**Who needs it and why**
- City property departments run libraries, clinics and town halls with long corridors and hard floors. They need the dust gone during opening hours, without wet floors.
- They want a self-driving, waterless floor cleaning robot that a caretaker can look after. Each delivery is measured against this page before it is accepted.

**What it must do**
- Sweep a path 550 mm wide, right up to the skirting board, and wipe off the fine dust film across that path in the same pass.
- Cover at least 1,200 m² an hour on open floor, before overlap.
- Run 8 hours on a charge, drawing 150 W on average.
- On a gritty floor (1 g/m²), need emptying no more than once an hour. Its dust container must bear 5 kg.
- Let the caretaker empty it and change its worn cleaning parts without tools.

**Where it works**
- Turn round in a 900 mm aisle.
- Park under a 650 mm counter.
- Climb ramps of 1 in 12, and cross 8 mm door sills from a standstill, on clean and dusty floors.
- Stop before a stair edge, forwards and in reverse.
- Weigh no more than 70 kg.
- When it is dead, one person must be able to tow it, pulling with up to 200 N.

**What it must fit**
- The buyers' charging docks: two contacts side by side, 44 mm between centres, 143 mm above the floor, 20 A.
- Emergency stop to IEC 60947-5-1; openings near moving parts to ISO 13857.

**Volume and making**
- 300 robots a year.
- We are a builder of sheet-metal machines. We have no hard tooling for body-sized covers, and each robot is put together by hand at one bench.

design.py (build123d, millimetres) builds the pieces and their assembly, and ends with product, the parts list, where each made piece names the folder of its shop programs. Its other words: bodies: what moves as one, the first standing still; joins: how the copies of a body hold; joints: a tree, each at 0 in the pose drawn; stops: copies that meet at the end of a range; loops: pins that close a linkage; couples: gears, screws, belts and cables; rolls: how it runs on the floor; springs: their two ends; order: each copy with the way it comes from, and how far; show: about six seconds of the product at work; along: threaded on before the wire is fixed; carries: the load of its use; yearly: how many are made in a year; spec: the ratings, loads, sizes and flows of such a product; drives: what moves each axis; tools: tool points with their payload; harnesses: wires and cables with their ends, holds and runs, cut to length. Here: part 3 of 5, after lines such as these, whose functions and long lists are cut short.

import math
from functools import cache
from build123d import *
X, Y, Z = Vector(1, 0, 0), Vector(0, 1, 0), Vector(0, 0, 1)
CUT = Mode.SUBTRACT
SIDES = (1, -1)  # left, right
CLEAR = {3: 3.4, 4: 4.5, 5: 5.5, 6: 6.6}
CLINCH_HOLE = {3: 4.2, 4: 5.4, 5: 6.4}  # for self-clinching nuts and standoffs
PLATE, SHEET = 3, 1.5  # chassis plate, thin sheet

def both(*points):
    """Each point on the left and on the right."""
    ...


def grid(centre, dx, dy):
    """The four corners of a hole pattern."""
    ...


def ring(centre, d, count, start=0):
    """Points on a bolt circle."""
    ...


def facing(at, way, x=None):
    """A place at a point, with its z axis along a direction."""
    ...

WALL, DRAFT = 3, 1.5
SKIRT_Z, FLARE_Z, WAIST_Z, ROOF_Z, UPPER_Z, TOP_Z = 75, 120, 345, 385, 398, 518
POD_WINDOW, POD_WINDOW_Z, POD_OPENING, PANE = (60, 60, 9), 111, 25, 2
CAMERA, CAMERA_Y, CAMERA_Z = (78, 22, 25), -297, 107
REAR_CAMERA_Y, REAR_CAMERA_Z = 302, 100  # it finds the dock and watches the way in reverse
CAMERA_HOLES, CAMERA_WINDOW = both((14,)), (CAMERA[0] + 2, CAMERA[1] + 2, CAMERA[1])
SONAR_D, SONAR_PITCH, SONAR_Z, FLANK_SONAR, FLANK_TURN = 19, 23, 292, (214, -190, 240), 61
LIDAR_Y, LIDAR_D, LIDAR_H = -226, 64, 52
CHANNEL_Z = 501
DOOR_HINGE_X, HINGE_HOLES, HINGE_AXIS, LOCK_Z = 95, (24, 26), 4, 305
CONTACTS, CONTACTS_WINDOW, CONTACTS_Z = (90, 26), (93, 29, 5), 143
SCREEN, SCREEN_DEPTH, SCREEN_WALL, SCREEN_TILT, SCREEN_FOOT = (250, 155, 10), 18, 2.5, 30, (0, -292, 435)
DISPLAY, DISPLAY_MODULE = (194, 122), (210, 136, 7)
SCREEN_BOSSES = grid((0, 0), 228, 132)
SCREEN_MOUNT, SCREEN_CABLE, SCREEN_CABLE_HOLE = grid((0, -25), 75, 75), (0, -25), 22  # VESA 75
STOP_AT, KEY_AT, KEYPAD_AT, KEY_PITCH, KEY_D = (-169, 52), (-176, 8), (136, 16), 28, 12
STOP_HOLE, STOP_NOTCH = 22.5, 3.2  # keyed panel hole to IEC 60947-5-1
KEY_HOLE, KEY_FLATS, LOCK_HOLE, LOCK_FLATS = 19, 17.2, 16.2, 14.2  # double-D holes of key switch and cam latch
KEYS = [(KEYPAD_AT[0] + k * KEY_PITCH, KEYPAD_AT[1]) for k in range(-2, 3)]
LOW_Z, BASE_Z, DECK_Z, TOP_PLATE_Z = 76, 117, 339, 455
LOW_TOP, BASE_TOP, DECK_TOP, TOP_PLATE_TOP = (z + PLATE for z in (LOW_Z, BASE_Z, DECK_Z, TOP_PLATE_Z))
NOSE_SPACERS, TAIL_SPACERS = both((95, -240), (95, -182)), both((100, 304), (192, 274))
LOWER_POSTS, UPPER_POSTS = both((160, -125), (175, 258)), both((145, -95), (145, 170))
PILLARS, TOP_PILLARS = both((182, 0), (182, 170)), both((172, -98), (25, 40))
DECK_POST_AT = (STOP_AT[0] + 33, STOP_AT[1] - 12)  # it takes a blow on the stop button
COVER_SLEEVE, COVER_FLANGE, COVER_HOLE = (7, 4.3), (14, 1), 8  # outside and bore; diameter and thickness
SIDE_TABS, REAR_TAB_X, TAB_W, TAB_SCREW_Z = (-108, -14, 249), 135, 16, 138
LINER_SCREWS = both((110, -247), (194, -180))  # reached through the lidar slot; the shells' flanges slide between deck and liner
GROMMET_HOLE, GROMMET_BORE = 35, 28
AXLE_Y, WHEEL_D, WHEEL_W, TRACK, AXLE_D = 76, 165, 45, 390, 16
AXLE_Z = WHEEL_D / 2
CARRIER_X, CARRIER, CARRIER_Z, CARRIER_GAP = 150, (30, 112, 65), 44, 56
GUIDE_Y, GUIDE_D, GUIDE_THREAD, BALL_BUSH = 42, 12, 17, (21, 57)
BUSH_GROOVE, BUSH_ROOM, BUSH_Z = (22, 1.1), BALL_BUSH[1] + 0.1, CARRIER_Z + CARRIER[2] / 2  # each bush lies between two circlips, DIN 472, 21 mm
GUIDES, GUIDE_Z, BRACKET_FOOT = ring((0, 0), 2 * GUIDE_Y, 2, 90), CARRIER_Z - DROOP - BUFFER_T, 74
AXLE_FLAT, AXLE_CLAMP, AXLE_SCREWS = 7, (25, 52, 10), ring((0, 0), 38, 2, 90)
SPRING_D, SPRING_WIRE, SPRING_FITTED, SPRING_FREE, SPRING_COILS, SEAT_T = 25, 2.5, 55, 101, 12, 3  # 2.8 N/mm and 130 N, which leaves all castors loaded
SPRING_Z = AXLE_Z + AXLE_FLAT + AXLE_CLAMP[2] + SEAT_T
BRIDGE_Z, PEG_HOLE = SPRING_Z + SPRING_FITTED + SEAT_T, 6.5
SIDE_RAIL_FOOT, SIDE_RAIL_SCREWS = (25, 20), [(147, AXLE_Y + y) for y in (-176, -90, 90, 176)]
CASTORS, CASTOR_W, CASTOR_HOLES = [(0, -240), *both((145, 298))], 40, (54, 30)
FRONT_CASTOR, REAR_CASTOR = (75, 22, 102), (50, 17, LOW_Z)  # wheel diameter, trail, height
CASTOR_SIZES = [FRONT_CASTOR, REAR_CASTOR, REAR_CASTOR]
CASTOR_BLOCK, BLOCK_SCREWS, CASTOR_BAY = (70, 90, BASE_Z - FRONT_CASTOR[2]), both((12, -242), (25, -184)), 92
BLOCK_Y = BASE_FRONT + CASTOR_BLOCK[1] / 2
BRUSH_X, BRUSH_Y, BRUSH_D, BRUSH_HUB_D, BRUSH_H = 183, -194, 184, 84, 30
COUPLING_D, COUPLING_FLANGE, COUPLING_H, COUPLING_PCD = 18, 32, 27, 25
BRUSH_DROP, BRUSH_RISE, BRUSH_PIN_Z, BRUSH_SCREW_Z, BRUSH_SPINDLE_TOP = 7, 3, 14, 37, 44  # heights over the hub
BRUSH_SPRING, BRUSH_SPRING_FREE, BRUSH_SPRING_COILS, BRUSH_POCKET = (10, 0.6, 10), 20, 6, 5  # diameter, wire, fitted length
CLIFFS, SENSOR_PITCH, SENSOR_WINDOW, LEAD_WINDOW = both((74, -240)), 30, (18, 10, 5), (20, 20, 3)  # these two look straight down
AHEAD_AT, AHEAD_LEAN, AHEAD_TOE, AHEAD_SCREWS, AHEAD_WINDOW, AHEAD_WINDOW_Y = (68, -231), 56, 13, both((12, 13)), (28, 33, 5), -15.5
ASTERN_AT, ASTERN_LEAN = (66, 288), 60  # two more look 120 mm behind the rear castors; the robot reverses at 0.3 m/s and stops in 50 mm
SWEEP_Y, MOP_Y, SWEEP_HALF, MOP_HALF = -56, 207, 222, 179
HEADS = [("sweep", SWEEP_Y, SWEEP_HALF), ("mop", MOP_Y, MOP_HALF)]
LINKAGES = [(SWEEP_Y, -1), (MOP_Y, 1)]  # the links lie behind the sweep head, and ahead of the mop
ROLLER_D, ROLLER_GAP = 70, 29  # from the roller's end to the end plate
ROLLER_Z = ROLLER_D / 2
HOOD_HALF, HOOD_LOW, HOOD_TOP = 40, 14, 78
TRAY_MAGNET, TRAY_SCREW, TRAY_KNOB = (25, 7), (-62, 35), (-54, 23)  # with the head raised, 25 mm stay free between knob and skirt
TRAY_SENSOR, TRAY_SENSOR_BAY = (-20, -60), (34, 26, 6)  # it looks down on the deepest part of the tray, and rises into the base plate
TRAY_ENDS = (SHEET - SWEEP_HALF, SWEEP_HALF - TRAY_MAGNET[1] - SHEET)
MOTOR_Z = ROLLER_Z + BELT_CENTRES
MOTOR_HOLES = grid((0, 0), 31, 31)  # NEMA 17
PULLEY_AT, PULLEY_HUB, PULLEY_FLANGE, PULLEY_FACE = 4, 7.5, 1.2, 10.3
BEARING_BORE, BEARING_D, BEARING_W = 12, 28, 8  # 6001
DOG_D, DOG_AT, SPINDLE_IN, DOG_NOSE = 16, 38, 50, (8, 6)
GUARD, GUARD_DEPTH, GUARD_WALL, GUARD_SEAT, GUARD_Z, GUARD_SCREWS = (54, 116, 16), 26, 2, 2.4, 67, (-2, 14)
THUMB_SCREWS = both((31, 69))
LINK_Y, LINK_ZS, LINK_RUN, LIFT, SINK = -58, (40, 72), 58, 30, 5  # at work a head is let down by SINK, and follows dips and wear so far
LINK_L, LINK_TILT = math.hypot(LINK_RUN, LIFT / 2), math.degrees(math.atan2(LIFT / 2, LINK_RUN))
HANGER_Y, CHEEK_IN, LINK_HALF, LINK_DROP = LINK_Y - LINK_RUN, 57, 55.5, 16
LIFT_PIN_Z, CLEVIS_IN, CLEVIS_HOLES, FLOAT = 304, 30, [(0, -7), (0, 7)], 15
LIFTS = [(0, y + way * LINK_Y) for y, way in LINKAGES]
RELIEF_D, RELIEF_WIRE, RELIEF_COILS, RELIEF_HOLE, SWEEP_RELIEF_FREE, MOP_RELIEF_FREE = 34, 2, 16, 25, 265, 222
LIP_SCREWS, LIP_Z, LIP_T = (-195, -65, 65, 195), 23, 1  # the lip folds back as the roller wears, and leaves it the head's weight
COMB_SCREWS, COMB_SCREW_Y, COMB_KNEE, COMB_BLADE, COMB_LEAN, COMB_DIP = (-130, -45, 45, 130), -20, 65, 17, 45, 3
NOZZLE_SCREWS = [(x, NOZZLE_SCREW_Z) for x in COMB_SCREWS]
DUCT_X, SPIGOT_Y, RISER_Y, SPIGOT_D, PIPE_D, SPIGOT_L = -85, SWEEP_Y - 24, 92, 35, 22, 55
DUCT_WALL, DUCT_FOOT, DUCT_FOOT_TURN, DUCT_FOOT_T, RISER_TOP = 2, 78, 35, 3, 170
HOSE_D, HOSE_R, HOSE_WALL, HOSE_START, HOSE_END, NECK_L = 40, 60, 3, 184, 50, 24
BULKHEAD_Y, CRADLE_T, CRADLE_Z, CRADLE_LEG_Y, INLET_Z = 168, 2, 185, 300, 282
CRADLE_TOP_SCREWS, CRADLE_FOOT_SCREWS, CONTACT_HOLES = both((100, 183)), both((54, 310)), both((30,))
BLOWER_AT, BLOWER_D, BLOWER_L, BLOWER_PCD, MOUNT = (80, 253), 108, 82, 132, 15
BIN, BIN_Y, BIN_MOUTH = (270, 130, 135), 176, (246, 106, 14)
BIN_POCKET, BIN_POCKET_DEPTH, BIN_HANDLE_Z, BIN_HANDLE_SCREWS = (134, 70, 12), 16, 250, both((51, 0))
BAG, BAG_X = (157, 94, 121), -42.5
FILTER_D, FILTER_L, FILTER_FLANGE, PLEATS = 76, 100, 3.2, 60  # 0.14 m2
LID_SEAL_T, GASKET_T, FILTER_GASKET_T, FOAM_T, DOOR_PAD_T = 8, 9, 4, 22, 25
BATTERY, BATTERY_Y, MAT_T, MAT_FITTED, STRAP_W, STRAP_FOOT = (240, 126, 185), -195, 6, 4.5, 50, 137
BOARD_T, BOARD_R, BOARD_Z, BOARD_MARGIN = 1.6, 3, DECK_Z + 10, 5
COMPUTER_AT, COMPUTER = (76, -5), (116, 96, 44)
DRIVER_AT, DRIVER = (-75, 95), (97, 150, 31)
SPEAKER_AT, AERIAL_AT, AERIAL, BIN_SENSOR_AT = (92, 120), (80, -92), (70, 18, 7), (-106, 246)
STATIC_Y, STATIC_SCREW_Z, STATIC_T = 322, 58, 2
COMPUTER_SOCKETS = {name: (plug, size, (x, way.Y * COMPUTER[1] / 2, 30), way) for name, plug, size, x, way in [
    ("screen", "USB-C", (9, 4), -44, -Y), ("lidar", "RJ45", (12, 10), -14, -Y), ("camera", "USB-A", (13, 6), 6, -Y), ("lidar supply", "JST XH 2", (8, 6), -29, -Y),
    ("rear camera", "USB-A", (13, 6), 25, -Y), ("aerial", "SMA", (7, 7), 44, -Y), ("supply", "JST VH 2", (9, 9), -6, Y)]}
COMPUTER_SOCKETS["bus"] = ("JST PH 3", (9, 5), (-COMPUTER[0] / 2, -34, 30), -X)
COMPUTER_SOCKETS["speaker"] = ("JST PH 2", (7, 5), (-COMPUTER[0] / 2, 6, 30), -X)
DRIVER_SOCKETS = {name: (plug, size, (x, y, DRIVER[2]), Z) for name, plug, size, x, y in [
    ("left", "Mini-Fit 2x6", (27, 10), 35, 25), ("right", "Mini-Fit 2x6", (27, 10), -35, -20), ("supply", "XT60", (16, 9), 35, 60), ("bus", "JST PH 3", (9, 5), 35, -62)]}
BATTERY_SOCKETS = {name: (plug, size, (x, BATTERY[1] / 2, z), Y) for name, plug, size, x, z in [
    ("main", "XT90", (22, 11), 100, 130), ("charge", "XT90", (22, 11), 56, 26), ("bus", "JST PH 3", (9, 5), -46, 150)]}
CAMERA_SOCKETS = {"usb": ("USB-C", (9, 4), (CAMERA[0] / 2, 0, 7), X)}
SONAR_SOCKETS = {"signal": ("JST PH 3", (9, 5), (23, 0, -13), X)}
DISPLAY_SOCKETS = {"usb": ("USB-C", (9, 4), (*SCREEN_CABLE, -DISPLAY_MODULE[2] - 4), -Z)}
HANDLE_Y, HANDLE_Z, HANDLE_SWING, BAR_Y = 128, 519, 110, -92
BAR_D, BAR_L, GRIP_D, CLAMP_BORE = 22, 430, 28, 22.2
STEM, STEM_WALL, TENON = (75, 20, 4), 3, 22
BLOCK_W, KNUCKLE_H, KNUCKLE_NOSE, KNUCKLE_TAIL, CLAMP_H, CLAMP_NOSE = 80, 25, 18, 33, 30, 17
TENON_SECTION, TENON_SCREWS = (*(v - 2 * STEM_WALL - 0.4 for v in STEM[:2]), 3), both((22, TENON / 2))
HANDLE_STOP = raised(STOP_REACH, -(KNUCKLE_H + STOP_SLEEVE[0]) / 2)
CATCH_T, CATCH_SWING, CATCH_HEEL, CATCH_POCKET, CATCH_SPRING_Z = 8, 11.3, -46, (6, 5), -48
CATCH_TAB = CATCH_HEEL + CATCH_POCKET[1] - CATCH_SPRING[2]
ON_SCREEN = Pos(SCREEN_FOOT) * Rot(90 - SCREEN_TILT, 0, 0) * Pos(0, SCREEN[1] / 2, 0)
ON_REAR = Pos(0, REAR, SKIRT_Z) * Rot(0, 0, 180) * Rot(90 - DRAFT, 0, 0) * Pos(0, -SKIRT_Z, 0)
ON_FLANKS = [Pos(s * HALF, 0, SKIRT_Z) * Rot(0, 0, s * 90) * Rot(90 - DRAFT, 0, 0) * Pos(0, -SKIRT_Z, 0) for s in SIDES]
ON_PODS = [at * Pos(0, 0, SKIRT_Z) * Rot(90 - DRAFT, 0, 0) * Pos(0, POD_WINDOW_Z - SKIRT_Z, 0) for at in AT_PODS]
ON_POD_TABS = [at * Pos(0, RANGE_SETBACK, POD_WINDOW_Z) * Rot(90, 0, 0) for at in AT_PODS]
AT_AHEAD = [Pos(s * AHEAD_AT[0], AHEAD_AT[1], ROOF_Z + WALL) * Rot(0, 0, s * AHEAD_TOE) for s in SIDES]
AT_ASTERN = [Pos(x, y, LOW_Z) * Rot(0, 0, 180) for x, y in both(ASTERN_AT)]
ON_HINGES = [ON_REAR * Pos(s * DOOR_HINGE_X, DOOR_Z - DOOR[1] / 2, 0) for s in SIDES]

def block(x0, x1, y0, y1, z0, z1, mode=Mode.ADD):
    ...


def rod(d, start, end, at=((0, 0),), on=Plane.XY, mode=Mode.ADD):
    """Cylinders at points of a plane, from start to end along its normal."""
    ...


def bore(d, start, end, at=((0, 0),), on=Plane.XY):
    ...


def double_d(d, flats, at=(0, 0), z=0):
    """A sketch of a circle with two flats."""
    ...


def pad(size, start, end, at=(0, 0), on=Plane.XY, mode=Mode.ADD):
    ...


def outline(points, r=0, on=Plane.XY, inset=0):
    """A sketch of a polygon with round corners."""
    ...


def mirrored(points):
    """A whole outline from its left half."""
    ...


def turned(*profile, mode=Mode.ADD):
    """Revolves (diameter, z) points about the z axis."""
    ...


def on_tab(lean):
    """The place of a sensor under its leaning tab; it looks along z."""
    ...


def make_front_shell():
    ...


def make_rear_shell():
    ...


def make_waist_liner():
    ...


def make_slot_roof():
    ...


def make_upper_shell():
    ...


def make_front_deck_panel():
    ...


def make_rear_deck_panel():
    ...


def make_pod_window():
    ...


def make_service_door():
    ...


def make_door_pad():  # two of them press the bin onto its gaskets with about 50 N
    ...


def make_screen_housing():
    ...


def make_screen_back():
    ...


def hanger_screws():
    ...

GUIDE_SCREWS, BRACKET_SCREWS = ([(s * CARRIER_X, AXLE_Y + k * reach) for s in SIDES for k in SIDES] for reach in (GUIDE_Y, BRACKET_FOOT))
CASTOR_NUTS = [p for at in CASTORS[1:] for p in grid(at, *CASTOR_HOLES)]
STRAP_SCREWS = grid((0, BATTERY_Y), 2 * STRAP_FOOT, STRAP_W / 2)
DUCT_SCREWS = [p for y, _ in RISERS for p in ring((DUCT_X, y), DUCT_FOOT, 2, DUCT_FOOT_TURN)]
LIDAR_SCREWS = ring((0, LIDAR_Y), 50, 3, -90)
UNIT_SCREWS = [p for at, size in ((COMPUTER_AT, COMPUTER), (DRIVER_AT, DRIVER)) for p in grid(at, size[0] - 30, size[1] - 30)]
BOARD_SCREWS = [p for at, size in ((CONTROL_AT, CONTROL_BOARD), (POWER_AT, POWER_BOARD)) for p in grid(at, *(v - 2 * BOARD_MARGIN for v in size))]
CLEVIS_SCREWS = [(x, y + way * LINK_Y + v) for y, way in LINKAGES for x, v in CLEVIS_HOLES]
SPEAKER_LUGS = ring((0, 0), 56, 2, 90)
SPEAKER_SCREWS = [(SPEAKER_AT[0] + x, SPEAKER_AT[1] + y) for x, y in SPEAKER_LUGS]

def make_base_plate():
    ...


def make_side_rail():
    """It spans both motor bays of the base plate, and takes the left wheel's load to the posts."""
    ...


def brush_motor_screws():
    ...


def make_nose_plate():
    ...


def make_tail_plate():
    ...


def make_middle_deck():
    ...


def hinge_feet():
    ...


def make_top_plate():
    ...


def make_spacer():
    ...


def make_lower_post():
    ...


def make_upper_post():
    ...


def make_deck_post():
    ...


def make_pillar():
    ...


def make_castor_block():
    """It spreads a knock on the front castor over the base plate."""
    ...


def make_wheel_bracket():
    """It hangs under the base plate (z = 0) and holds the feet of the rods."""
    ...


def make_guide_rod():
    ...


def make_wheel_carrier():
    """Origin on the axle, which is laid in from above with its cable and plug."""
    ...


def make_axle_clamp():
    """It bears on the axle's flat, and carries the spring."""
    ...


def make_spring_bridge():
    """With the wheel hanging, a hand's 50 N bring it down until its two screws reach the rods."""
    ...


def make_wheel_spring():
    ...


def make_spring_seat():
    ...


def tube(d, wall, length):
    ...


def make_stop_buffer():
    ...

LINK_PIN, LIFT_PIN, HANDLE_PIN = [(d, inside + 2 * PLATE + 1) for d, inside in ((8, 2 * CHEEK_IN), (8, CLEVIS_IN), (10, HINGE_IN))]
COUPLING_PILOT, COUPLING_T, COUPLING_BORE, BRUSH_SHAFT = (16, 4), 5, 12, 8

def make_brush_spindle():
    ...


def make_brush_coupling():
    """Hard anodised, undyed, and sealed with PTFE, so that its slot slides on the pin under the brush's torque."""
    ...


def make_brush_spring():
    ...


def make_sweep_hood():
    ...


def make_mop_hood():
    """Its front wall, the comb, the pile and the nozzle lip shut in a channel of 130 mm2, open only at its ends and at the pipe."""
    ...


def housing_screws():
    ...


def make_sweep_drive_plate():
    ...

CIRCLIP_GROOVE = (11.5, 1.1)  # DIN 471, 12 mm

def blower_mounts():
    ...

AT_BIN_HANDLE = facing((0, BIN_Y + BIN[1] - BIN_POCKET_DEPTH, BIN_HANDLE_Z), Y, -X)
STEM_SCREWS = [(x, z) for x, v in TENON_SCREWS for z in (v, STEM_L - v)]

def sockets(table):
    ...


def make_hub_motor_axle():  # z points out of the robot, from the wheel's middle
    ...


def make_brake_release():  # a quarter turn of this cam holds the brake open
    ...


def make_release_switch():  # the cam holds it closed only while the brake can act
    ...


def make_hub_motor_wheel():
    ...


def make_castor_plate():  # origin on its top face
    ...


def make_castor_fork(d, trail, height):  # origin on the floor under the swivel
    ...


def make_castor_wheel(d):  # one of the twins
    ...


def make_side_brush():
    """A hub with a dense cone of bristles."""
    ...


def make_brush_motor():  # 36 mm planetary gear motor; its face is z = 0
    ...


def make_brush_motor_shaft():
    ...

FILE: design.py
def make_sweep_roller():  # along z
    half = SWEEP_HALF - ROLLER_GAP
    with BuildPart() as roller:
        rod(38, -half, half)
        for k in range(-9, 10):  # four rows of tufts in a vee, which keeps the dirt from the ends
            with Locations(Location((0, 0, k * 20), (0, 0, abs(k) * 10))):
                Box(ROLLER_D - 0.2, 3, 18)
                Box(3, ROLLER_D - 0.2, 18)
        roller_sockets(half)
    return roller.part


def make_mop_roller():
    half = MOP_HALF - ROLLER_GAP
    with BuildPart() as roller:
        rod(ROLLER_D, -half, half)
        fillet(roller.edges().filter_by(GeomType.CIRCLE), 5)
        roller_sockets(half)
    return roller.part


def roller_sockets(half):
    """Flared, with two crossed slots for the driving pin. The roller floats 2 mm each way, and bears 2 degrees between its spindles."""
    floor, slot = half + ROLLER_GAP - SPINDLE_IN - 2, half + ROLLER_GAP - DOG_AT - 5
    for s in SIDES:
        turned((0, s * floor), (DOG_D + 0.4, s * floor), (DOG_D + 0.4, s * (half - 4)), (DOG_D + 8, s * half), (0, s * half), mode=CUT)
        for plane in (Plane.XZ, Plane.YZ):
            extrude(outline(mirrored([(2.2, s * slot), (2.2, s * (half - 5)), (9, s * half)]), on=plane), 14, both=True, mode=CUT)


LIFT_L = LIFT_PIN_Z - LINK_ZS[1]  # from pin to pin, with the head down
LIFT_NECK = FLOAT + 11  # the gearbox stays clear of the clevis at the top of the float
GEARBOX_H = 30
LIFT_WINDOW, LIFT_WINDOW_Z = (24, GEARBOX_H + FLOAT + 10, 5), LIFT_PIN_Z - LIFT_NECK + (FLOAT - GEARBOX_H) / 2  # in the bin cradle
RELIEF_SPRING = (RELIEF_D, RELIEF_WIRE, LIFT_PIN_Z - LIFT_NECK - GEARBOX_H - BASE_TOP)  # from the base plate to the gearbox


def make_sweep_relief_spring():
    return tube(*RELIEF_SPRING)


def make_mop_relief_spring():
    return tube(*RELIEF_SPRING)


def make_lift_actuator():  # origin on its upper pin
    with BuildPart() as case:
        rod(18, 0.3 - CLEVIS_IN / 2, CLEVIS_IN / 2 - 0.3, on=Plane.YZ)
        block(-10, 10, -8, 8, -LIFT_NECK, 0)
        pad((36, 72, 18), -LIFT_NECK - GEARBOX_H, -LIFT_NECK, (0, 18))  # gearbox
        rod(30, -LIFT_NECK - 106, -LIFT_NECK - GEARBOX_H, [(0, 36)])  # motor
        rod(26, 62 - LIFT_L, -LIFT_NECK - GEARBOX_H)
        bore(18.1, -LIFT_L, -60)
        bore(8.1, -CLEVIS_IN, CLEVIS_IN, on=Plane.YZ)
    return case.part


def make_lift_actuator_rod():  # origin on its eye
    with BuildPart() as ram:
        rod(18, 12, 140)
        pad((16, 28, 8), -6, 6, (0, 6), Plane.YZ)
        bore(8.1, -9, 9, on=Plane.YZ)
    return ram.part


def make_blower():  # its inlet face is z = 0
    mounts = ring((0, 0), BLOWER_PCD, 3)
    with BuildPart() as blower:
        turned((40, 0), (BLOWER_D, 0), (BLOWER_D, 38), (BLOWER_D - 12, 44), (66, 44), (66, BLOWER_L), (0, BLOWER_L), (0, 50), (8.1, 50), (8.1, 36), (BLOWER_D - 6, 36), (BLOWER_D - 6, 6), (40, 6))
        with BuildSketch():
            with PolarLocations(BLOWER_PCD / 2 - 5, 3):
                SlotOverall(28, 18)
        extrude(amount=3)
        bore(CLEAR[4], 0, 3, mounts)
        bore(12, 36, 44, ring((0, 0), 82, 12))  # exhaust
    return blower.part


def make_blower_impeller():
    with BuildPart() as impeller:
        rod(90, 18, 20)
        rod(8, 18, 49.9)
        with Locations((0, 0, 13)):
            with PolarLocations(31, 9):
                Box(26, 1.5, 11, rotation=(0, 0, 35))
    return impeller.part


def make_silencer():  # an open-cell foam ring over the blower's exhaust
    return tube(BLOWER_D, (BLOWER_D - 66) / 2, FOAM_T)


def make_rubber_mount():
    with BuildPart() as mount:
        rod(MOUNT, 0, MOUNT)
        bore(4, 0, 6.5)
        bore(4, MOUNT - 6.5, MOUNT)
    return mount.part


def make_filter():  # its flange lies under z = 0
    with BuildPart() as cartridge:
        extrude(outline([p for pair in zip(ring((0, 0), FILTER_D - 2, PLEATS), ring((0, 0), FILTER_D - 28, PLEATS, 180 / PLEATS)) for p in pair]), FILTER_L)
        rod(FILTER_D + 0.2, 0, 8)
        rod(FILTER_D - 1, FILTER_L - 4, FILTER_L)
        rod(FILTER_D + 16, -FILTER_FLANGE, 0)
        bore(44, -10, FILTER_L - 4)
    return cartridge.part


def make_dust_bag():  # its collar plugs into the bin's inlet; drawn full
    w, long, h = BAG
    at, floor = (BAG_X, BIN_Y + WALL + long / 2), CRADLE_Z + WALL
    with BuildPart() as bag:
        pad((w, long, 16), floor, floor + h, at)
        fillet(bag.edges().filter_by(Plane.XY), 8)
        pad((w - 6, long - 6, 13), floor + 5, floor + h - 5, at, mode=CUT)
        rod(HOSE_D + 0.2, -BIN_Y - 2 * WALL, -BIN_Y, [(DUCT_X, INLET_Z)], Plane.XZ)
        bore(HOSE_D - 3, -BIN_Y - 3 * WALL, -BIN_Y, [(DUCT_X, INLET_Z)], Plane.XZ)
    return bag.part


def make_suction_hose():
    with BuildPart() as hose:
        with BuildLine(Plane.YZ):
            FilletPolyline((SPIGOT_Y, HOSE_START), (SPIGOT_Y, INLET_Z), (HOSE_END, INLET_Z), radius=HOSE_R)
        with BuildSketch(Plane((0, SPIGOT_Y, HOSE_START))):
            Circle(HOSE_D / 2 + HOSE_WALL)
            Circle(HOSE_D / 2, mode=CUT)
        sweep()
    return hose.part


def make_tray_magnet():
    return tube(TRAY_MAGNET[0], (TRAY_MAGNET[0] - 4) / 2, TRAY_MAGNET[1])


def make_tray_knob():
    with BuildPart() as knob:
        with Locations((0, 0, 7)):
            Sphere(8)
        split(bisect_by=Plane.XY)
        bore(4, 0, 7.2)
    return knob.part


def make_hose_clip():
    r = HOSE_D / 2 + HOSE_WALL
    with BuildPart() as clip:
        rod(2 * r + 1.6, -4.5, 4.5)
        rod(8, -10, 10, [(r + 4, 0)], Plane.XZ)
        bore(2 * r, -5, 5)
    return clip.part


def make_battery():
    w, long, h = BATTERY
    with BuildPart() as pack:
        block(-w / 2, w / 2, -long / 2, long / 2, 0, h)
        fillet(pack.edges().filter_by(Axis.Y), 6)
        block(-w, w, -STRAP_W / 2 - 0.2, STRAP_W / 2 + 0.2, h - 2, h, CUT)  # seat of the strap
        sockets(BATTERY_SOCKETS)
    return pack.part


def make_charging_contacts():  # its back is z = 0
    with BuildPart() as unit:
        pad((*CONTACTS, 4), 0, 29)
        for at in both((22, 0)):
            pad((32, 18, 2), 29, 31, at)
        bore(4, 0, 8, [(x, 0) for x, in CONTACT_HOLES])
    return unit.part


def finned_case(size, fins, table):
    w, long, h = size
    with BuildPart() as case:
        pad((w, long, 4), 0, h)
        with Locations((0, 0, h)):
            with GridLocations(7, 0, fins, 1):
                Box(4, long, 12, mode=CUT)
        bore(4, 0, 7, grid((0, 0), w - 30, long - 30))
        sockets(table)
    return case.part


def make_computer():
    return finned_case(COMPUTER, 15, COMPUTER_SOCKETS)


def make_wheel_driver():
    return finned_case(DRIVER, 6, DRIVER_SOCKETS)


def make_speaker():
    with BuildPart() as speaker:
        pad((12, 66, 5), 0, 7)
        turned((36, 0), (42, 0), (42, 8), (26, 14), (26, 20), (0, 20), (0, 7))
        bore(3, 0, 7, SPEAKER_LUGS)
    return speaker.part


def make_aerial():
    with BuildPart() as aerial:
        pad((*AERIAL[:2], 6), 0, AERIAL[2])
        fillet(aerial.edges().group_by(Axis.Z)[-1], 1.5)
    return aerial.part


def make_lidar():
    with BuildPart() as lidar:
        turned((0, -16), (20, -16), (20, 0), (LIDAR_D, 0), (LIDAR_D, 14), (LIDAR_D - 8, 16), (LIDAR_D - 12, 38), (LIDAR_D - 4, 40), (LIDAR_D - 4, LIDAR_H - 2), (LIDAR_D - 8, LIDAR_H), (0, LIDAR_H))
        bore(3, 0, 7, [(x, y - LIDAR_Y) for x, y in LIDAR_SCREWS])
    return lidar.part


def make_depth_camera():  # its back is z = 0
    w, h, deep = CAMERA
    with BuildPart() as camera:
        pad((w, h, h), 0, deep)
        for x, d in ((-26, 9), (-13, 7), (2, 5), (18, 9)):  # lenses and projector
            bore(d, deep - 1, deep, [(x, 0)])
        bore(3, 0, 7, [(x, 0) for x, in CAMERA_HOLES])
        sockets(CAMERA_SOCKETS)
    return camera.part


def make_sonar():  # its two faces lie on z = 0
    eyes = both((SONAR_PITCH / 2, 0))
    with BuildPart() as sonar:
        pad((46, 22, 4), -18, -7)
        rod(SONAR_D - 0.2, -7, 0, eyes)
        bore(SONAR_D - 2, -1, 0, eyes)
        rod(SONAR_D - 4, -1, 0, eyes)
        sockets(SONAR_SOCKETS)
    return sonar.part


def small_sensor(lenses):
    """A 12 mm high module with two screw ears on z = 0."""
    with BuildPart() as sensor:
        pad((22, 16, 2), 0, 12)
        pad((SENSOR_PITCH + 8, 8, 4), 0, 3)
        bore(CLEAR[3], 0, 3, both((SENSOR_PITCH / 2, 0)))
        bore(7, lenses - 1, lenses + 1, both((4.5, 0)))
    return sensor.part


def make_range_sensor():
    return small_sensor(12)


def make_cliff_sensor():
    return small_sensor(12)


def make_proximity_sensor():
    return small_sensor(0)


def make_stop_button():  # the collar seats on z = 0
    with BuildPart() as body:
        turned((0, -15), (22, -15), (22, 0), (29.5, 0), (29.5, 10), (27.5, 11), (18.3, 11), (18.3, 4), (0, 4))
        rod(STOP_NOTCH - 0.3, 0.3 - WALL - PANE, 0, ring((0, 0), STOP_HOLE, 1, 90))  # its key
    return body.part


def make_stop_button_head():
    with BuildPart() as head:
        rod(30, 18, 39)
        fillet(head.edges().group_by(Axis.Z)[-1], 5)
        rod(18, 9, 18)
    return head.part


def make_stop_button_contacts():
    with BuildPart() as contacts:
        pad((29.5, 29.5, 2), -21, -15)
        block(-10, 10, -19, 19, -47, -21)
        for x, y in grid((0, 0), 10, 38):  # screw terminals
            block(x - 2, x + 2, y - 6, y + 6, -41, -37, CUT)
    return contacts.part


def make_stop_button_nut():
    return tube(29, 3.5, 6)


def make_key_switch():
    with BuildPart() as switch:
        turned((0, -32), (KEY_HOLE - 3, -32), (KEY_HOLE - 3, 0), (23, 0), (21, 3), (0, 3))
        extrude(double_d(KEY_HOLE - 0.2, KEY_FLATS - 0.2), -18)
        bore(13.1, -10, 3)
    return switch.part


def make_key():
    with BuildPart() as key:
        rod(13, -9.95, 12)  # its barrel
        block(-4, 4, -1, 1, 12, 20)
        pad((22, 14, 5), -2.5, 2.5, (0, 21), Plane.XZ)
    return key.part


def make_key_switch_nut():
    return hexagon(23, KEY_HOLE - 0.2, 3)

def make_keypad():  # it lies under the shell; z = 0 is the deck's top
    with BuildPart() as keypad:
        pad((4 * KEY_PITCH + 20, 24, 3), -WALL - PANE - 10, -WALL - PANE)
        rod(KEY_D, -WALL - PANE, 1.5, [(x - KEYPAD_AT[0], 0) for x, _ in KEYS])
        chamfer(keypad.edges().group_by(Axis.Z)[-1], 1)
    return keypad.part


def make_display():
    w, h, deep = DISPLAY_MODULE
    with BuildPart() as display:
        pad((w, h, 2), -deep, 0)
        pad((60, 50, 2), -deep - 4, -deep, SCREEN_CABLE)  # its controller
        sockets(DISPLAY_SOCKETS)
    return display.part


def make_grip():
    length = (BAR_L - BLOCK_W) / 2
    with BuildPart() as grip:
        rod(GRIP_D, 0, length)
        fillet(grip.edges().group_by(Axis.Z)[-1], 4)
        bore(BAR_D - 0.5, 0, length - 3)  # it stretches over the bar
    return grip.part


def hinge_leaf(way, knuckles):  # the panels' face is z = 0
    with BuildPart() as leaf:
        block(-20, 20, way * 4.5, way * 20, 0, 3)
        for start, end in knuckles:
            block(start, end, 0, way * 5, 0.5, 3)
            rod(7.6, start, end, [(0, HINGE_AXIS)], Plane.YZ)
        rod(4 if way < 0 else 4.1, -20, 20, [(0, HINGE_AXIS)], Plane.YZ, Mode.ADD if way < 0 else CUT)
        bore(CLEAR[4], 0, 3, both((HINGE_HOLES[0] / 2, way * HINGE_HOLES[1] / 2)))
    return leaf.part


def make_door_hinge():
    return hinge_leaf(-1, [(-20, -10), (10, 20)])


def make_door_hinge_leaf():
    return hinge_leaf(1, [(-9.9, 9.9)])


def make_door_lock():
    with BuildPart() as lock:
        turned((0, 0), (21, 0), (19, 2), (0, 2))
        extrude(double_d(LOCK_HOLE - 0.2, LOCK_FLATS - 0.2), -6)
        bore(8.1, -6, 2)
    return lock.part


def make_door_lock_nut():
    return hexagon(19, 16, 2.5)


def make_door_lock_cam():
    with BuildPart() as cam:
        rod(8, -6.1, 2.1)
        rod(16, 2.1, 4)
        pad((4, 24, 1.5), 3, 14)  # wing
        block(-2.5, 2.5, -2.5, 2.5, -8.1, -6)
    return cam.part


def make_door_lock_tongue():  # it reaches behind the shell
    with BuildPart() as tongue:
        pad((14, 25, 3), -8.1, -6.1, (0, 5.5))
        block(-7, 7, 14, 18, -8.1, -WALL - 0.1)
        pad((14, 17, 3), -WALL - 2.1, -WALL - 0.1, (0, 22.5))
        block(-2.5, 2.5, -2.5, 2.5, -8.1, -6, CUT)
    return tongue.part


def make_grommet():
    with BuildPart() as grommet:
        turned((GROMMET_BORE + 2, -2.5), (GROMMET_HOLE, -2.5), (39, -0.5), (39, 0), (GROMMET_HOLE, 0), (GROMMET_HOLE, PLATE), (40, PLATE), (40, PLATE + 2.5), (GROMMET_BORE + 2, PLATE + 2.5), (GROMMET_BORE, PLATE + 1), (GROMMET_BORE, -1))
    return grommet.part


# ======== Standard parts


def socket(across, top, depth):
    extrude(outline(ring((0, 0), across / math.cos(math.pi / 6), 6), on=Plane.XY.offset(top)), -depth, mode=CUT)


def hexagon(across, hole, height):
    with BuildPart() as nut:
        extrude(outline(ring((0, 0), across / math.cos(math.pi / 6), 6)), height)
        bore(hole, 0, height)
    return nut.part


def make_lock_nut():
    with BuildPart() as nut:
        add(hexagon(7, 4, 3.2))
        turned((4, 3.2), (6.6, 3.2), (5.6, 5), (4, 5))
    return nut.part


def make_button_screw(d, length):
    head, high, key = {3: (5.7, 1.65, 2), 4: (7.6, 2.2, 2.5), 5: (9.5, 2.75, 3), 6: (10.5, 3.3, 4)}[d]
    with BuildPart() as screw:
        turned((0, -length), (0.8 * d, -length), (d, 0.1 * d - length), (d, 0), (head, 0), (head, 0.15 * high), (0.9 * head, 0.4 * high), (0.45 * head, high), (0, high))
        socket(key, high, 0.6 * high)
    return screw.part


def make_cap_screw(d, length):
    head, key = {3: (5.5, 2.5), 6: (10, 5)}[d]
    with BuildPart() as screw:
        turned((0, -length), (0.8 * d, -length), (d, 0.1 * d - length), (d, 0), (head, 0), (head, 0.9 * d), (0.9 * head, d), (0, d))
        socket(key, d, 0.55 * d)
    return screw.part


def make_set_screw(d, length):
    with BuildPart() as screw:
        turned((0, -length), (0.8 * d, -length), (d, 0.1 * d - length), (d, 0), (0, 0))
        socket(d / 2, 0, d / 2)
    return screw.part


def make_tapping_screw():
    with BuildPart() as screw:
        turned((0, -9.5), (0.6, -9.5), (2.9, -7.2), (2.9, 0), (5.5, 0), (5.5, 1.4), (3.6, 2.4), (0, 2.4))
        block(-1.5, 1.5, -0.35, 0.35, 1.2, 2.4, CUT)
        block(-0.35, 0.35, -1.5, 1.5, 1.2, 2.4, CUT)
    return screw.part


def make_thumb_screw():
    with BuildPart() as screw:
        turned((0, -10), (4, -10), (4, 0), (16, 0), (16, 3.5), (0, 3.5))
    return screw.part


def make_clinch_nut(d, outside, height):
    with BuildPart() as nut:
        turned((d, -0.9), (CLINCH_HOLE[d], -0.9), (CLINCH_HOLE[d], 0), (outside, 0), (outside, height), (d, height))
    return nut.part


def make_bush(d, flange, length):
    """The flange lies above z = 0."""
    with BuildPart() as bush:
        turned((d + 0.06, 1 - length), (d + 2, 1 - length), (d + 2, 0), (flange, 0), (flange, 1), (d + 0.06, 1))
    return bush.part


def make_ball_bush():
    d, length = BALL_BUSH
    with BuildPart() as bush:
        rod(d, 0, length)
        chamfer(bush.edges().filter_by(GeomType.CIRCLE), 0.4)
        for z in (5.5, length - 6.8):  # ring grooves
            turned((d - 1, z), (d, z), (d, z + 1.3), (d - 1, z + 1.3), mode=CUT)
        bore(GUIDE_D + 0.04, 0, length)
    return bush.part


def make_e_clip(d, t):
    with BuildPart() as clip:
        rod(2 * d, 0, t)
        bore(d, 0, t)
        extrude(outline([(0, -0.4 * d), (d, -0.44 * d), (d, 0.44 * d), (0, 0.4 * d)]), t, mode=CUT)
    return clip.part


def make_circlip():
    with BuildPart() as clip:
        rod(15, 0, 1)
        pad((4, 8, 1.5), 0, 1, (7.2, 0))
        bore(CIRCLIP_GROOVE[0], 0, 1)
        bore(1.7, 0, 1, [(7.4, 2.3), (7.4, -2.3)])
        block(0, 10, -0.6, 0.6, 0, 1, CUT)
    return clip.part


def make_bush_circlip():
    with BuildPart() as clip:
        rod(BUSH_GROOVE[0], 0, 1)
        bore(17.6, 0, 1)
        pad((3.2, 8, 1.2), 0, 1, (8.5, 0))
        bore(1.7, 0, 1, [(8.5, 2.5), (8.5, -2.5)])
        block(0, 12, -1, 1, 0, 1, CUT)
    return clip.part


def make_spring_pin(length):
    with BuildPart() as sleeve:
        add(tube(4, 0.8, length))
        block(0, 2, -0.1, 0.1, 0, length, CUT)
    return sleeve.part


def make_rubber_foot():
    with BuildPart() as foot:
        turned((0, -3), (8, -3), (10, 0), (0, 0))
    return foot.part


# ======== Where the copies lie


def sideways(s, x, y, z):
    """A place whose z points to that side and whose y points up."""
    return facing((x, y, z), s * X, s * Y)


def on_top(points, z):
    return [Pos(x, y, z) for x, y in points]


def under(points, z):
    return [Pos(x, y, z) * FLIP for x, y in points]


def across(frames, points, z, turn=Pos()):
    """Points of a face, in each of several places."""
    return [frame * Pos(u, v, z) * turn for frame in frames for u, v in points]


def pin_ends(centres, span):
    """Both ends of pins that lie along x; a clip there is open upward."""
    return [facing((x + s * span / 2, y, z), s * X, Z) for x, y, z in centres for s in SIDES]


FLIP, TO_X, MIDDLE = Rot(180, 0, 0), Rot(0, 90, 0), [(0, 0)]
AT_HUBS = [sideways(s, s * TRACK / 2, AXLE_Y, AXLE_Z) for s in SIDES]
AT_CARRIERS = on_top(both((CARRIER_X, AXLE_Y)), 0)
AT_CASTORS, AT_BRUSHES = on_top(CASTORS, 0), on_top(both((BRUSH_X, BRUSH_Y)), 0)
AT_TWINS = [at * sideways(s, 0, trail, d / 2) for at, (d, trail, _) in zip(AT_CASTORS, CASTOR_SIZES) for s in SIDES]
AT_BRUSH_MOTORS = under(both((BRUSH_X, BRUSH_Y)), LOW_TOP)
AT_HEADS = [Pos(0, y, 0) for _, y, _ in HEADS]
AT_LINKAGES = [facing((0, y, 0), Z, way * X) for y, way in LINKAGES]
AT_IDLER_FRAMES = [sideways(1, -half, y, 0) for _, y, half in HEADS]
AT_TRAY_ENDS = [sideways(1, x, SWEEP_Y, 0) for x in (TRAY_ENDS[0] - SHEET, TRAY_ENDS[1])]
AT_TRAY_KNOB, AT_TRAY_MAGNET = AT_TRAY_ENDS[0] * Pos(TRAY_KNOB) * FLIP, AT_TRAY_ENDS[1] * Pos(*TRAY_SCREW, SHEET)
DRIVE_ENDS, IDLER_ENDS = ([sideways(s, s * half, y, 0) for _, y, half in HEADS] for s in SIDES)
AT_SPINDLES = across(DRIVE_ENDS + IDLER_ENDS, [(0, ROLLER_Z)], 0)
AT_MOTORS = across(DRIVE_ENDS, [(0, MOTOR_Z)], 0)
AT_BEARINGS = [at * Pos(0, 0, -k * BEARING_W) for at in AT_SPINDLES for k in (2, 1)]
AT_LIP = facing((0, SWEEP_Y + HOOD_HALF, 0), Y, -X)
AT_NOZZLE_LIP = facing((0, MOP_Y - HOOD_HALF + SHEET, 0), Y, -X)
AT_TRAY_SENSOR = AT_HEADS[0] * Pos(*TRAY_SENSOR, HOOD_TOP)
AT_BULKHEAD = facing((0, BULKHEAD_Y, 0), -Y, X)
AT_BLOWER = AT_BULKHEAD * Pos(*BLOWER_AT, MOUNT)
AT_CONTACTS = facing((0, CRADLE_LEG_Y, CONTACTS_Z), Y, -X)
AT_CAMERAS = [facing((0, CAMERA_Y + CAMERA[2], CAMERA_Z), -Y, X), facing((0, REAR_CAMERA_Y, REAR_CAMERA_Z), Y, -X)]
AT_KNUCKLE, AT_CLAMP = facing((0, HANDLE_Y, HANDLE_Z), -Y, X), facing((0, BAR_Y, HANDLE_Z), Y, -X)
AT_STEM = AT_KNUCKLE * Pos(0, 0, KNUCKLE_NOSE)
AT_STOP, AT_KEY, AT_KEYPAD = on_top([STOP_AT, KEY_AT, KEYPAD_AT], TOP_Z + PANE)
AT_STATIC = facing((0, STATIC_Y, 0), Y, -X)
AT_BATTERY, AT_COMPUTER, AT_DRIVER = Pos(0, BATTERY_Y, BASE_TOP + MAT_FITTED), *on_top([COMPUTER_AT, DRIVER_AT], DECK_TOP)
AT_DISPLAY = ON_SCREEN * Pos(0, 0, -SCREEN_WALL)
AT_LOCK = ON_REAR * Pos(0, LOCK_Z, 0)
AT_CLIFFS = [at * Rot(0, 0, 90) for at in under(CLIFFS, LOW_Z)] + [at * on_tab(ASTERN_LEAN) for at in AT_ASTERN] + [at * on_tab(AHEAD_LEAN) for at in AT_AHEAD]
LINK_PINS = [(0, y + way * v, z + rise) for y, way in LINKAGES for z in LINK_ZS for v, rise in ((HANGER_Y, LIFT / 2), (LINK_Y, 0))]
AT_LINKS = [at * Pos(0, HANGER_Y, z + LIFT / 2) * Rot(-LINK_TILT, 0, 0) for at in AT_LINKAGES for z in LINK_ZS]
LIFT_PINS = [(*at, LIFT_PIN_Z) for at in LIFTS]
HANDLE_PINS = [(0, HANDLE_Y + y, HANDLE_Z + z) for y, z in ((0, 0), HANDLE_STOP)]
AT_CATCH_SPRING = facing((0, HANDLE_Y + CATCH_TAB, HANDLE_Z + CATCH_SPRING_Z), Y)
AT_ACTUATORS = [Pos(at) * Rot(0, 0, 180) for at in LIFT_PINS]
FIXED_LEAF, DOOR_LEAF = (both((HINGE_HOLES[0] / 2, s * HINGE_HOLES[1] / 2)) for s in (-1, 1))
ON_TABS = [flank * Pos(s * y, TAB_SCREW_Z) for s, flank in zip(SIDES, ON_FLANKS) for y in SIDE_TABS] + across([ON_REAR], both((REAR_TAB_X, TAB_SCREW_Z)), 0)

# Small parts: for each piece, what its copies fasten and where they sit
SMALL = {
    "Screw M3x5": {
        "comb": on_top([(x, MOP_Y + COMB_SCREW_Y) for x in COMB_SCREWS], HOOD_TOP),
        "nozzle lip": across([AT_NOZZLE_LIP], NOZZLE_SCREWS, -SHEET, FLIP),
        "guards": across(DRIVE_ENDS, [(0, GUARD_Z + v) for v in GUARD_SCREWS], PLATE + GUARD_SEAT)},
    "Screw M3x6": {
        "range sensors": across(ON_POD_TABS, both((SENSOR_PITCH / 2, 0)), 3),
        "cliff sensors": across(AT_CLIFFS, both((SENSOR_PITCH / 2, 0)), 3),
        "tray sensor": across([AT_TRAY_SENSOR], both((SENSOR_PITCH / 2, 0)), 3),
        "sensor brackets": across(AT_AHEAD, AHEAD_SCREWS, -WALL, FLIP),
        "boards": on_top(BOARD_SCREWS, BOARD_Z + BOARD_T),
        "lip": across([AT_LIP], [(x, LIP_Z) for x in LIP_SCREWS], LIP_T + SHEET)},
    "Screw M3x8": {
        "housings": across(DRIVE_ENDS + IDLER_ENDS, housing_screws(), PLATE),
        "roller motors": across(AT_MOTORS, MOTOR_HOLES, PLATE),
        "brush motors": under(brush_motor_screws(), LOW_Z),
        "cameras": across(AT_CAMERAS, [(x, 0) for x, in CAMERA_HOLES], -PLATE, FLIP),
        "bin sensor": across([AT_BULKHEAD], ring(BIN_SENSOR_AT, SENSOR_PITCH, 2), 3),
        "speaker": under(SPEAKER_SCREWS, BASE_Z),
        "lidar": under(LIDAR_SCREWS, DECK_Z)},
    "Screw M4x8": {
        "tray": across([AT_TRAY_KNOB, AT_TRAY_MAGNET], MIDDLE, -SHEET, FLIP),
        "spring guide": across([AT_CATCH_SPRING], MIDDLE, -PLATE, FLIP),
        "cradle foot": on_top(CRADLE_FOOT_SCREWS, BASE_TOP + CRADLE_T),
        "cradle top": on_top(CRADLE_TOP_SCREWS, DECK_TOP),
        "mounts": across([AT_BULKHEAD], blower_mounts(), -CRADLE_T, FLIP),
        "blower": across([AT_BULKHEAD], blower_mounts(), MOUNT + 3),
        "contacts": across([AT_CONTACTS], [(x, 0) for x, in CONTACT_HOLES], -CRADLE_T, FLIP),
        "static strap": across([AT_STATIC], [(0, STATIC_SCREW_Z)], STATIC_T),
        "deck units": under(UNIT_SCREWS, DECK_Z)},
    "Screw M4x10": {
        "pillars": under(PILLARS, DECK_Z),
        "top pillars": under(TOP_PILLARS, TOP_PLATE_Z),
        "duct": on_top(DUCT_SCREWS, BASE_TOP + DUCT_FOOT_T),
        "clevises": on_top(CLEVIS_SCREWS, DECK_TOP),
        "screen": across([ON_SCREEN], SCREEN_MOUNT, -SCREEN_DEPTH - PLATE - WALL, FLIP),
        "shells": across(ON_TABS, MIDDLE, COVER_FLANGE[1])},
    "Screw M4x12": {
        "upper shell": on_top(TOP_PILLARS, CHANNEL_Z + COVER_FLANGE[1]),
        "bin handle": across([AT_BIN_HANDLE], BIN_HANDLE_SCREWS, PLATE),
        "hinges": across(ON_HINGES, FIXED_LEAF, 3),
        "door": across(ON_HINGES, DOOR_LEAF, 3)},
    "Screw M4x16": {
        "liner": on_top(LINER_SCREWS, WAIST_Z + WALL + COVER_FLANGE[1]),
        "roof": on_top(PILLARS, ROOF_Z + WALL + COVER_FLANGE[1])},
    "Short sleeve": {"shell sleeves": ON_TABS, "upper sleeves": on_top(TOP_PILLARS, CHANNEL_Z)},
    "Long sleeve": {"liner sleeves": on_top(LINER_SCREWS, WAIST_Z + WALL), "roof sleeves": on_top(PILLARS, ROOF_Z + WALL)},
    "Screw M5x10": {
        "castors": [place for at, (_, _, height) in zip(CASTORS, CASTOR_SIZES) for place in under(grid(at, *CASTOR_HOLES), height - 3)],
        "wheel brackets": on_top(BRACKET_SCREWS, BASE_TOP),
        "hangers": on_top(hanger_screws(), BASE_TOP),
        "strap": on_top(STRAP_SCREWS, BASE_TOP + PLATE),
        "hinge bracket": under(hinge_feet(), TOP_PLATE_Z),
        "stem root": [AT_STEM * facing((x, STEM[1] / 2, z), Y) for x, z in STEM_SCREWS if z < TENON],
        "stem end": [AT_STEM * facing((x, -STEM[1] / 2, z), -Y) for x, z in STEM_SCREWS if z > TENON],
        "side rail": on_top(SIDE_RAIL_SCREWS, BASE_TOP + PLATE)},
    "Screw M6x12": {
        "rod feet": under(GUIDE_SCREWS, GUIDE_Z - PLATE),
        "nose below": under(NOSE_SPACERS, LOW_Z),
        "tail below": under(TAIL_SPACERS, LOW_Z),
        "spacers": on_top(NOSE_SPACERS + TAIL_SPACERS, BASE_TOP),
        "lower posts": under(LOWER_POSTS, BASE_Z),
        "deck": on_top(LOWER_POSTS, DECK_TOP),
        "upper posts": under([*UPPER_POSTS, DECK_POST_AT], DECK_Z),
        "castor block": on_top(BLOCK_SCREWS, BASE_TOP),
        "top plate": on_top(UPPER_POSTS, TOP_PLATE_TOP)},
    "Brush screw": {"brushes": across(AT_BRUSHES, ring((0, 0), COUPLING_PCD, 3, 30), BRUSH_H + COUPLING_T)},
    "Screw M6x20": {"bridges": on_top(GUIDE_SCREWS, BASE_TOP + PLATE)},
    "Axle clamp screw": {"axle clamps": across(AT_CARRIERS, AXLE_SCREWS, SPRING_Z - SEAT_T)},
    "Set screw M4x5": {
        "couplings": across(AT_BRUSHES, [(8, 0)], BRUSH_H + BRUSH_SCREW_Z, TO_X),
        "motor pulleys": across(AT_MOTORS, [(7.5, 0)], PULLEY_AT + PULLEY_HUB / 2, TO_X)},
    "Set screw M5x6": {
        "roller pulleys": across(AT_SPINDLES[:2], [(11, 0)], PULLEY_AT + PULLEY_HUB / 2, TO_X),
        "bar": across([AT_CLAMP], [(x, 0) for x, _ in TENON_SCREWS], -CLAMP_NOSE, FLIP)},
    "Screen screw": {"screen back": across([ON_SCREEN], SCREEN_BOSSES, -SCREEN_DEPTH - PLATE, FLIP)},
    "Thumb screw": {"roller doors": across(IDLER_ENDS, THUMB_SCREWS, PLATE)},
    "Clinch nut M3": {
        "sensor nuts": across([AT_BULKHEAD], ring(BIN_SENSOR_AT, SENSOR_PITCH, 2), -CRADLE_T, FLIP),
        "tray sensor nuts": across([AT_TRAY_SENSOR], both((SENSOR_PITCH / 2, 0)), -SHEET, FLIP),
        "lip nuts": across([AT_LIP], [(x, LIP_Z) for x in LIP_SCREWS], -SHEET, FLIP),
        "comb nuts": under([(x, MOP_Y + COMB_SCREW_Y) for x in COMB_SCREWS], HOOD_TOP - 2 * SHEET)},
    "Clinch nut M4": {
        "deck nuts": under(LINER_SCREWS, DECK_Z),
        "clevis nuts": under(CLEVIS_SCREWS, DECK_Z - PLATE),
        "small base nuts": under(DUCT_SCREWS + CRADLE_FOOT_SCREWS, BASE_Z),
        "tab nuts": across(ON_TABS, [(0, 0)], -WALL - PLATE, FLIP),
        "static nut": across([AT_STATIC], [(0, STATIC_SCREW_Z)], -PLATE, FLIP),
        "idler nuts": across(IDLER_ENDS, THUMB_SCREWS, -PLATE, FLIP),
        "cradle nuts": under(CRADLE_TOP_SCREWS, DECK_Z - CRADLE_T),
        "screen nuts": across([ON_SCREEN], SCREEN_MOUNT, -SCREEN_DEPTH)},
    "Clinch nut M5": {
        "base nuts": under(STRAP_SCREWS, BASE_Z),
        "castor nuts": on_top(CASTOR_NUTS, LOW_TOP),
        "wheel bracket nuts": under(BRACKET_SCREWS, BASE_Z - PLATE),
        "hanger nuts": under(hanger_screws(), BASE_Z - PLATE),
        "handle nuts": on_top(hinge_feet(), TOP_PLATE_TOP + PLATE),
        "side rail nuts": under(SIDE_RAIL_SCREWS, BASE_Z)},
    "Nut M4": {
        "hinge nuts": across(ON_HINGES, FIXED_LEAF, -WALL, FLIP),
        "door nuts": across(ON_HINGES, DOOR_LEAF, -WALL, FLIP),
        "bin nuts": across([AT_BIN_HANDLE], BIN_HANDLE_SCREWS, -WALL, FLIP)},
    "Bush 8": {"link bushes": pin_ends(LINK_PINS, 2 * LINK_HALF)},
    "Bush 10": {"handle bushes": pin_ends(HANDLE_PINS[:1], BLOCK_W)},
    "E-clip 6": {"link clips": pin_ends(LINK_PINS, LINK_PIN[1]), "lift clips": pin_ends(LIFT_PINS, LIFT_PIN[1])},
    "E-clip 8": {"handle clips": pin_ends(HANDLE_PINS, HANDLE_PIN[1])},
}


def placed(piece, places):
    return [at * piece for at in places]


def small(name, piece):
    return placed(piece, [at for places in SMALL[name].values() for at in places])


def fixing(job, part=1, of=1):
    """The names of the small parts that do a job, or of one equal share of them."""
    name, jobs = next(item for item in SMALL.items() if job in item[1])
    first = sum(len(jobs[j]) for j in list(jobs)[:list(jobs).index(job)])
    each = len(jobs[job]) // of
    return [f"{name}-{first + (part - 1) * each + k + 1}" for k in range(each)]


if __name__ == "__main__":
    assembly = Compound(children=[
        make_base_plate(),  # Base plate-1
        make_nose_plate(),  # Nose plate-1
        make_tail_plate(),  # Tail plate-1
        make_middle_deck(),  # Middle deck-1
        make_top_plate(),  # Top plate-1
        *placed(make_spacer(), on_top(NOSE_SPACERS + TAIL_SPACERS, LOW_TOP)),  # Spacer
        *placed(make_lower_post(), on_top(LOWER_POSTS, BASE_TOP)),  # Lower post
        *placed(make_upper_post(), on_top(UPPER_POSTS, DECK_TOP)),  # Upper post
        Pos(*DECK_POST_AT, DECK_TOP) * make_deck_post(),  # Deck post-1
        *placed(make_pillar(), on_top(PILLARS, DECK_TOP) + on_top(TOP_PILLARS, TOP_PLATE_TOP)),  # Pillar
        make_front_shell(),  # Front shell-1
        make_rear_shell(),  # Rear shell-1
        make_waist_liner(),  # Waist liner-1
        make_slot_roof(),  # Slot roof-1
        make_upper_shell(),  # Upper shell-1
        Pos(0, 0, TOP_Z) * make_front_deck_panel(),  # Front deck panel-1
        Pos(0, 0, TOP_Z) * make_rear_deck_panel(),  # Rear deck panel-1
        *placed(make_pod_window(), ON_PODS),  # Pod window
        ON_REAR * make_service_door(),  # Service door-1
        *placed(make_door_pad(), across([ON_REAR], both((99, (INLET_Z + BLOWER_AT[1]) / 2)), -WALL, FLIP)),  # Door pad
        *placed(make_door_hinge(), ON_HINGES),  # Door hinge
        *placed(make_door_hinge_leaf(), ON_HINGES),  # Door hinge leaf
        AT_LOCK * make_door_lock(),  # Door lock-1
        AT_LOCK * make_door_lock_cam(),  # Door lock cam-1
        AT_LOCK * Pos(0, 0, -WALL) * FLIP * make_door_lock_nut(),  # Door lock nut-1
        AT_LOCK * make_door_lock_tongue(),  # Door lock tongue-1
        ON_SCREEN * make_screen_housing(),  # Screen housing-1
        ON_SCREEN * Pos(0, 0, -SCREEN_DEPTH - PLATE) * make_screen_back(),  # Screen back-1
        AT_DISPLAY * make_display(),  # Display-1
        *placed(make_wheel_bracket(), across(AT_CARRIERS, MIDDLE, BASE_Z)),  # Wheel bracket
        *placed(make_guide_rod(), on_top(GUIDE_SCREWS, GUIDE_Z)),  # Guide rod
        *placed(make_wheel_carrier(), across(AT_CARRIERS, MIDDLE, AXLE_Z)),  # Wheel carrier
        *placed(make_ball_bush(), on_top(GUIDE_SCREWS, BUSH_Z - BUSH_ROOM / 2)),  # Ball bush
        *placed(make_bush_circlip(), under(GUIDE_SCREWS, BUSH_Z - BUSH_ROOM / 2) + on_top(GUIDE_SCREWS, BUSH_Z + BUSH_ROOM / 2)),  # Bush circlip
        *placed(make_axle_clamp(), across(AT_CARRIERS, MIDDLE, AXLE_Z + AXLE_FLAT)),  # Axle clamp
        *placed(make_stop_buffer(), on_top(GUIDE_SCREWS, GUIDE_Z) + under(GUIDE_SCREWS, BASE_Z) + under([DECK_POST_AT], TOP_Z - WALL)),  # Stop buffer
        *placed(make_wheel_spring(), across(AT_CARRIERS, MIDDLE, SPRING_Z)),  # Wheel spring
        *placed(make_spring_seat(), across(AT_CARRIERS, MIDDLE, SPRING_Z - SEAT_T) + across(AT_CARRIERS, MIDDLE, BRIDGE_Z, FLIP)),  # Spring seat
        *placed(make_spring_bridge(), across(AT_CARRIERS, MIDDLE, BASE_TOP)),  # Spring bridge
        make_side_rail(),  # Side rail-1
        *placed(make_brake_release(), AT_HUBS),  # Brake release
        *placed(make_release_switch(), AT_HUBS),  # Release switch
        *placed(make_hub_motor_axle(), AT_HUBS),  # Hub motor stator
        *placed(make_hub_motor_wheel(), AT_HUBS),  # Hub motor wheel
        Pos(0, BLOCK_Y, FRONT_CASTOR[2]) * make_castor_block(),  # Castor block-1
        Pos(*CASTORS[0], FRONT_CASTOR[2]) * make_castor_plate(),  # Front castor plate-1
        AT_CASTORS[0] * make_castor_fork(*FRONT_CASTOR),  # Front castor fork-1
        *placed(make_castor_wheel(FRONT_CASTOR[0]), AT_TWINS[:2]),  # Front castor wheel
        *placed(make_castor_plate(), on_top(CASTORS[1:], LOW_Z)),  # Castor plate
        *placed(make_castor_fork(*REAR_CASTOR), AT_CASTORS[1:]),  # Castor fork
        *placed(make_castor_wheel(REAR_CASTOR[0]), AT_TWINS[2:]),  # Castor wheel
        *placed(make_brush_motor(), AT_BRUSH_MOTORS),  # Brush motor
        *placed(make_brush_motor_shaft(), AT_BRUSH_MOTORS),  # Brush motor shaft
        *placed(make_brush_coupling(), across(AT_BRUSHES, [(0, 0)], BRUSH_H)),  # Brush coupling
        *placed(make_brush_spindle(), across(AT_BRUSHES, MIDDLE, BRUSH_H)),  # Brush spindle
        *placed(make_spring_pin(COUPLING_D), across(AT_BRUSHES, [(-COUPLING_D / 2, 0)], BRUSH_H + BRUSH_PIN_Z, TO_X)),  # Brush pin
        *placed(make_brush_spring(), across(AT_BRUSHES, MIDDLE, BRUSH_H - BRUSH_POCKET)),  # Brush spring
        *placed(make_side_brush(), AT_BRUSHES),  # Side brush
        AT_HEADS[0] * make_sweep_hood(),  # Sweep hood-1
        AT_HEADS[1] * make_mop_hood(),  # Mop hood-1
        DRIVE_ENDS[0] * make_sweep_drive_plate(),  # Sweep drive plate-1
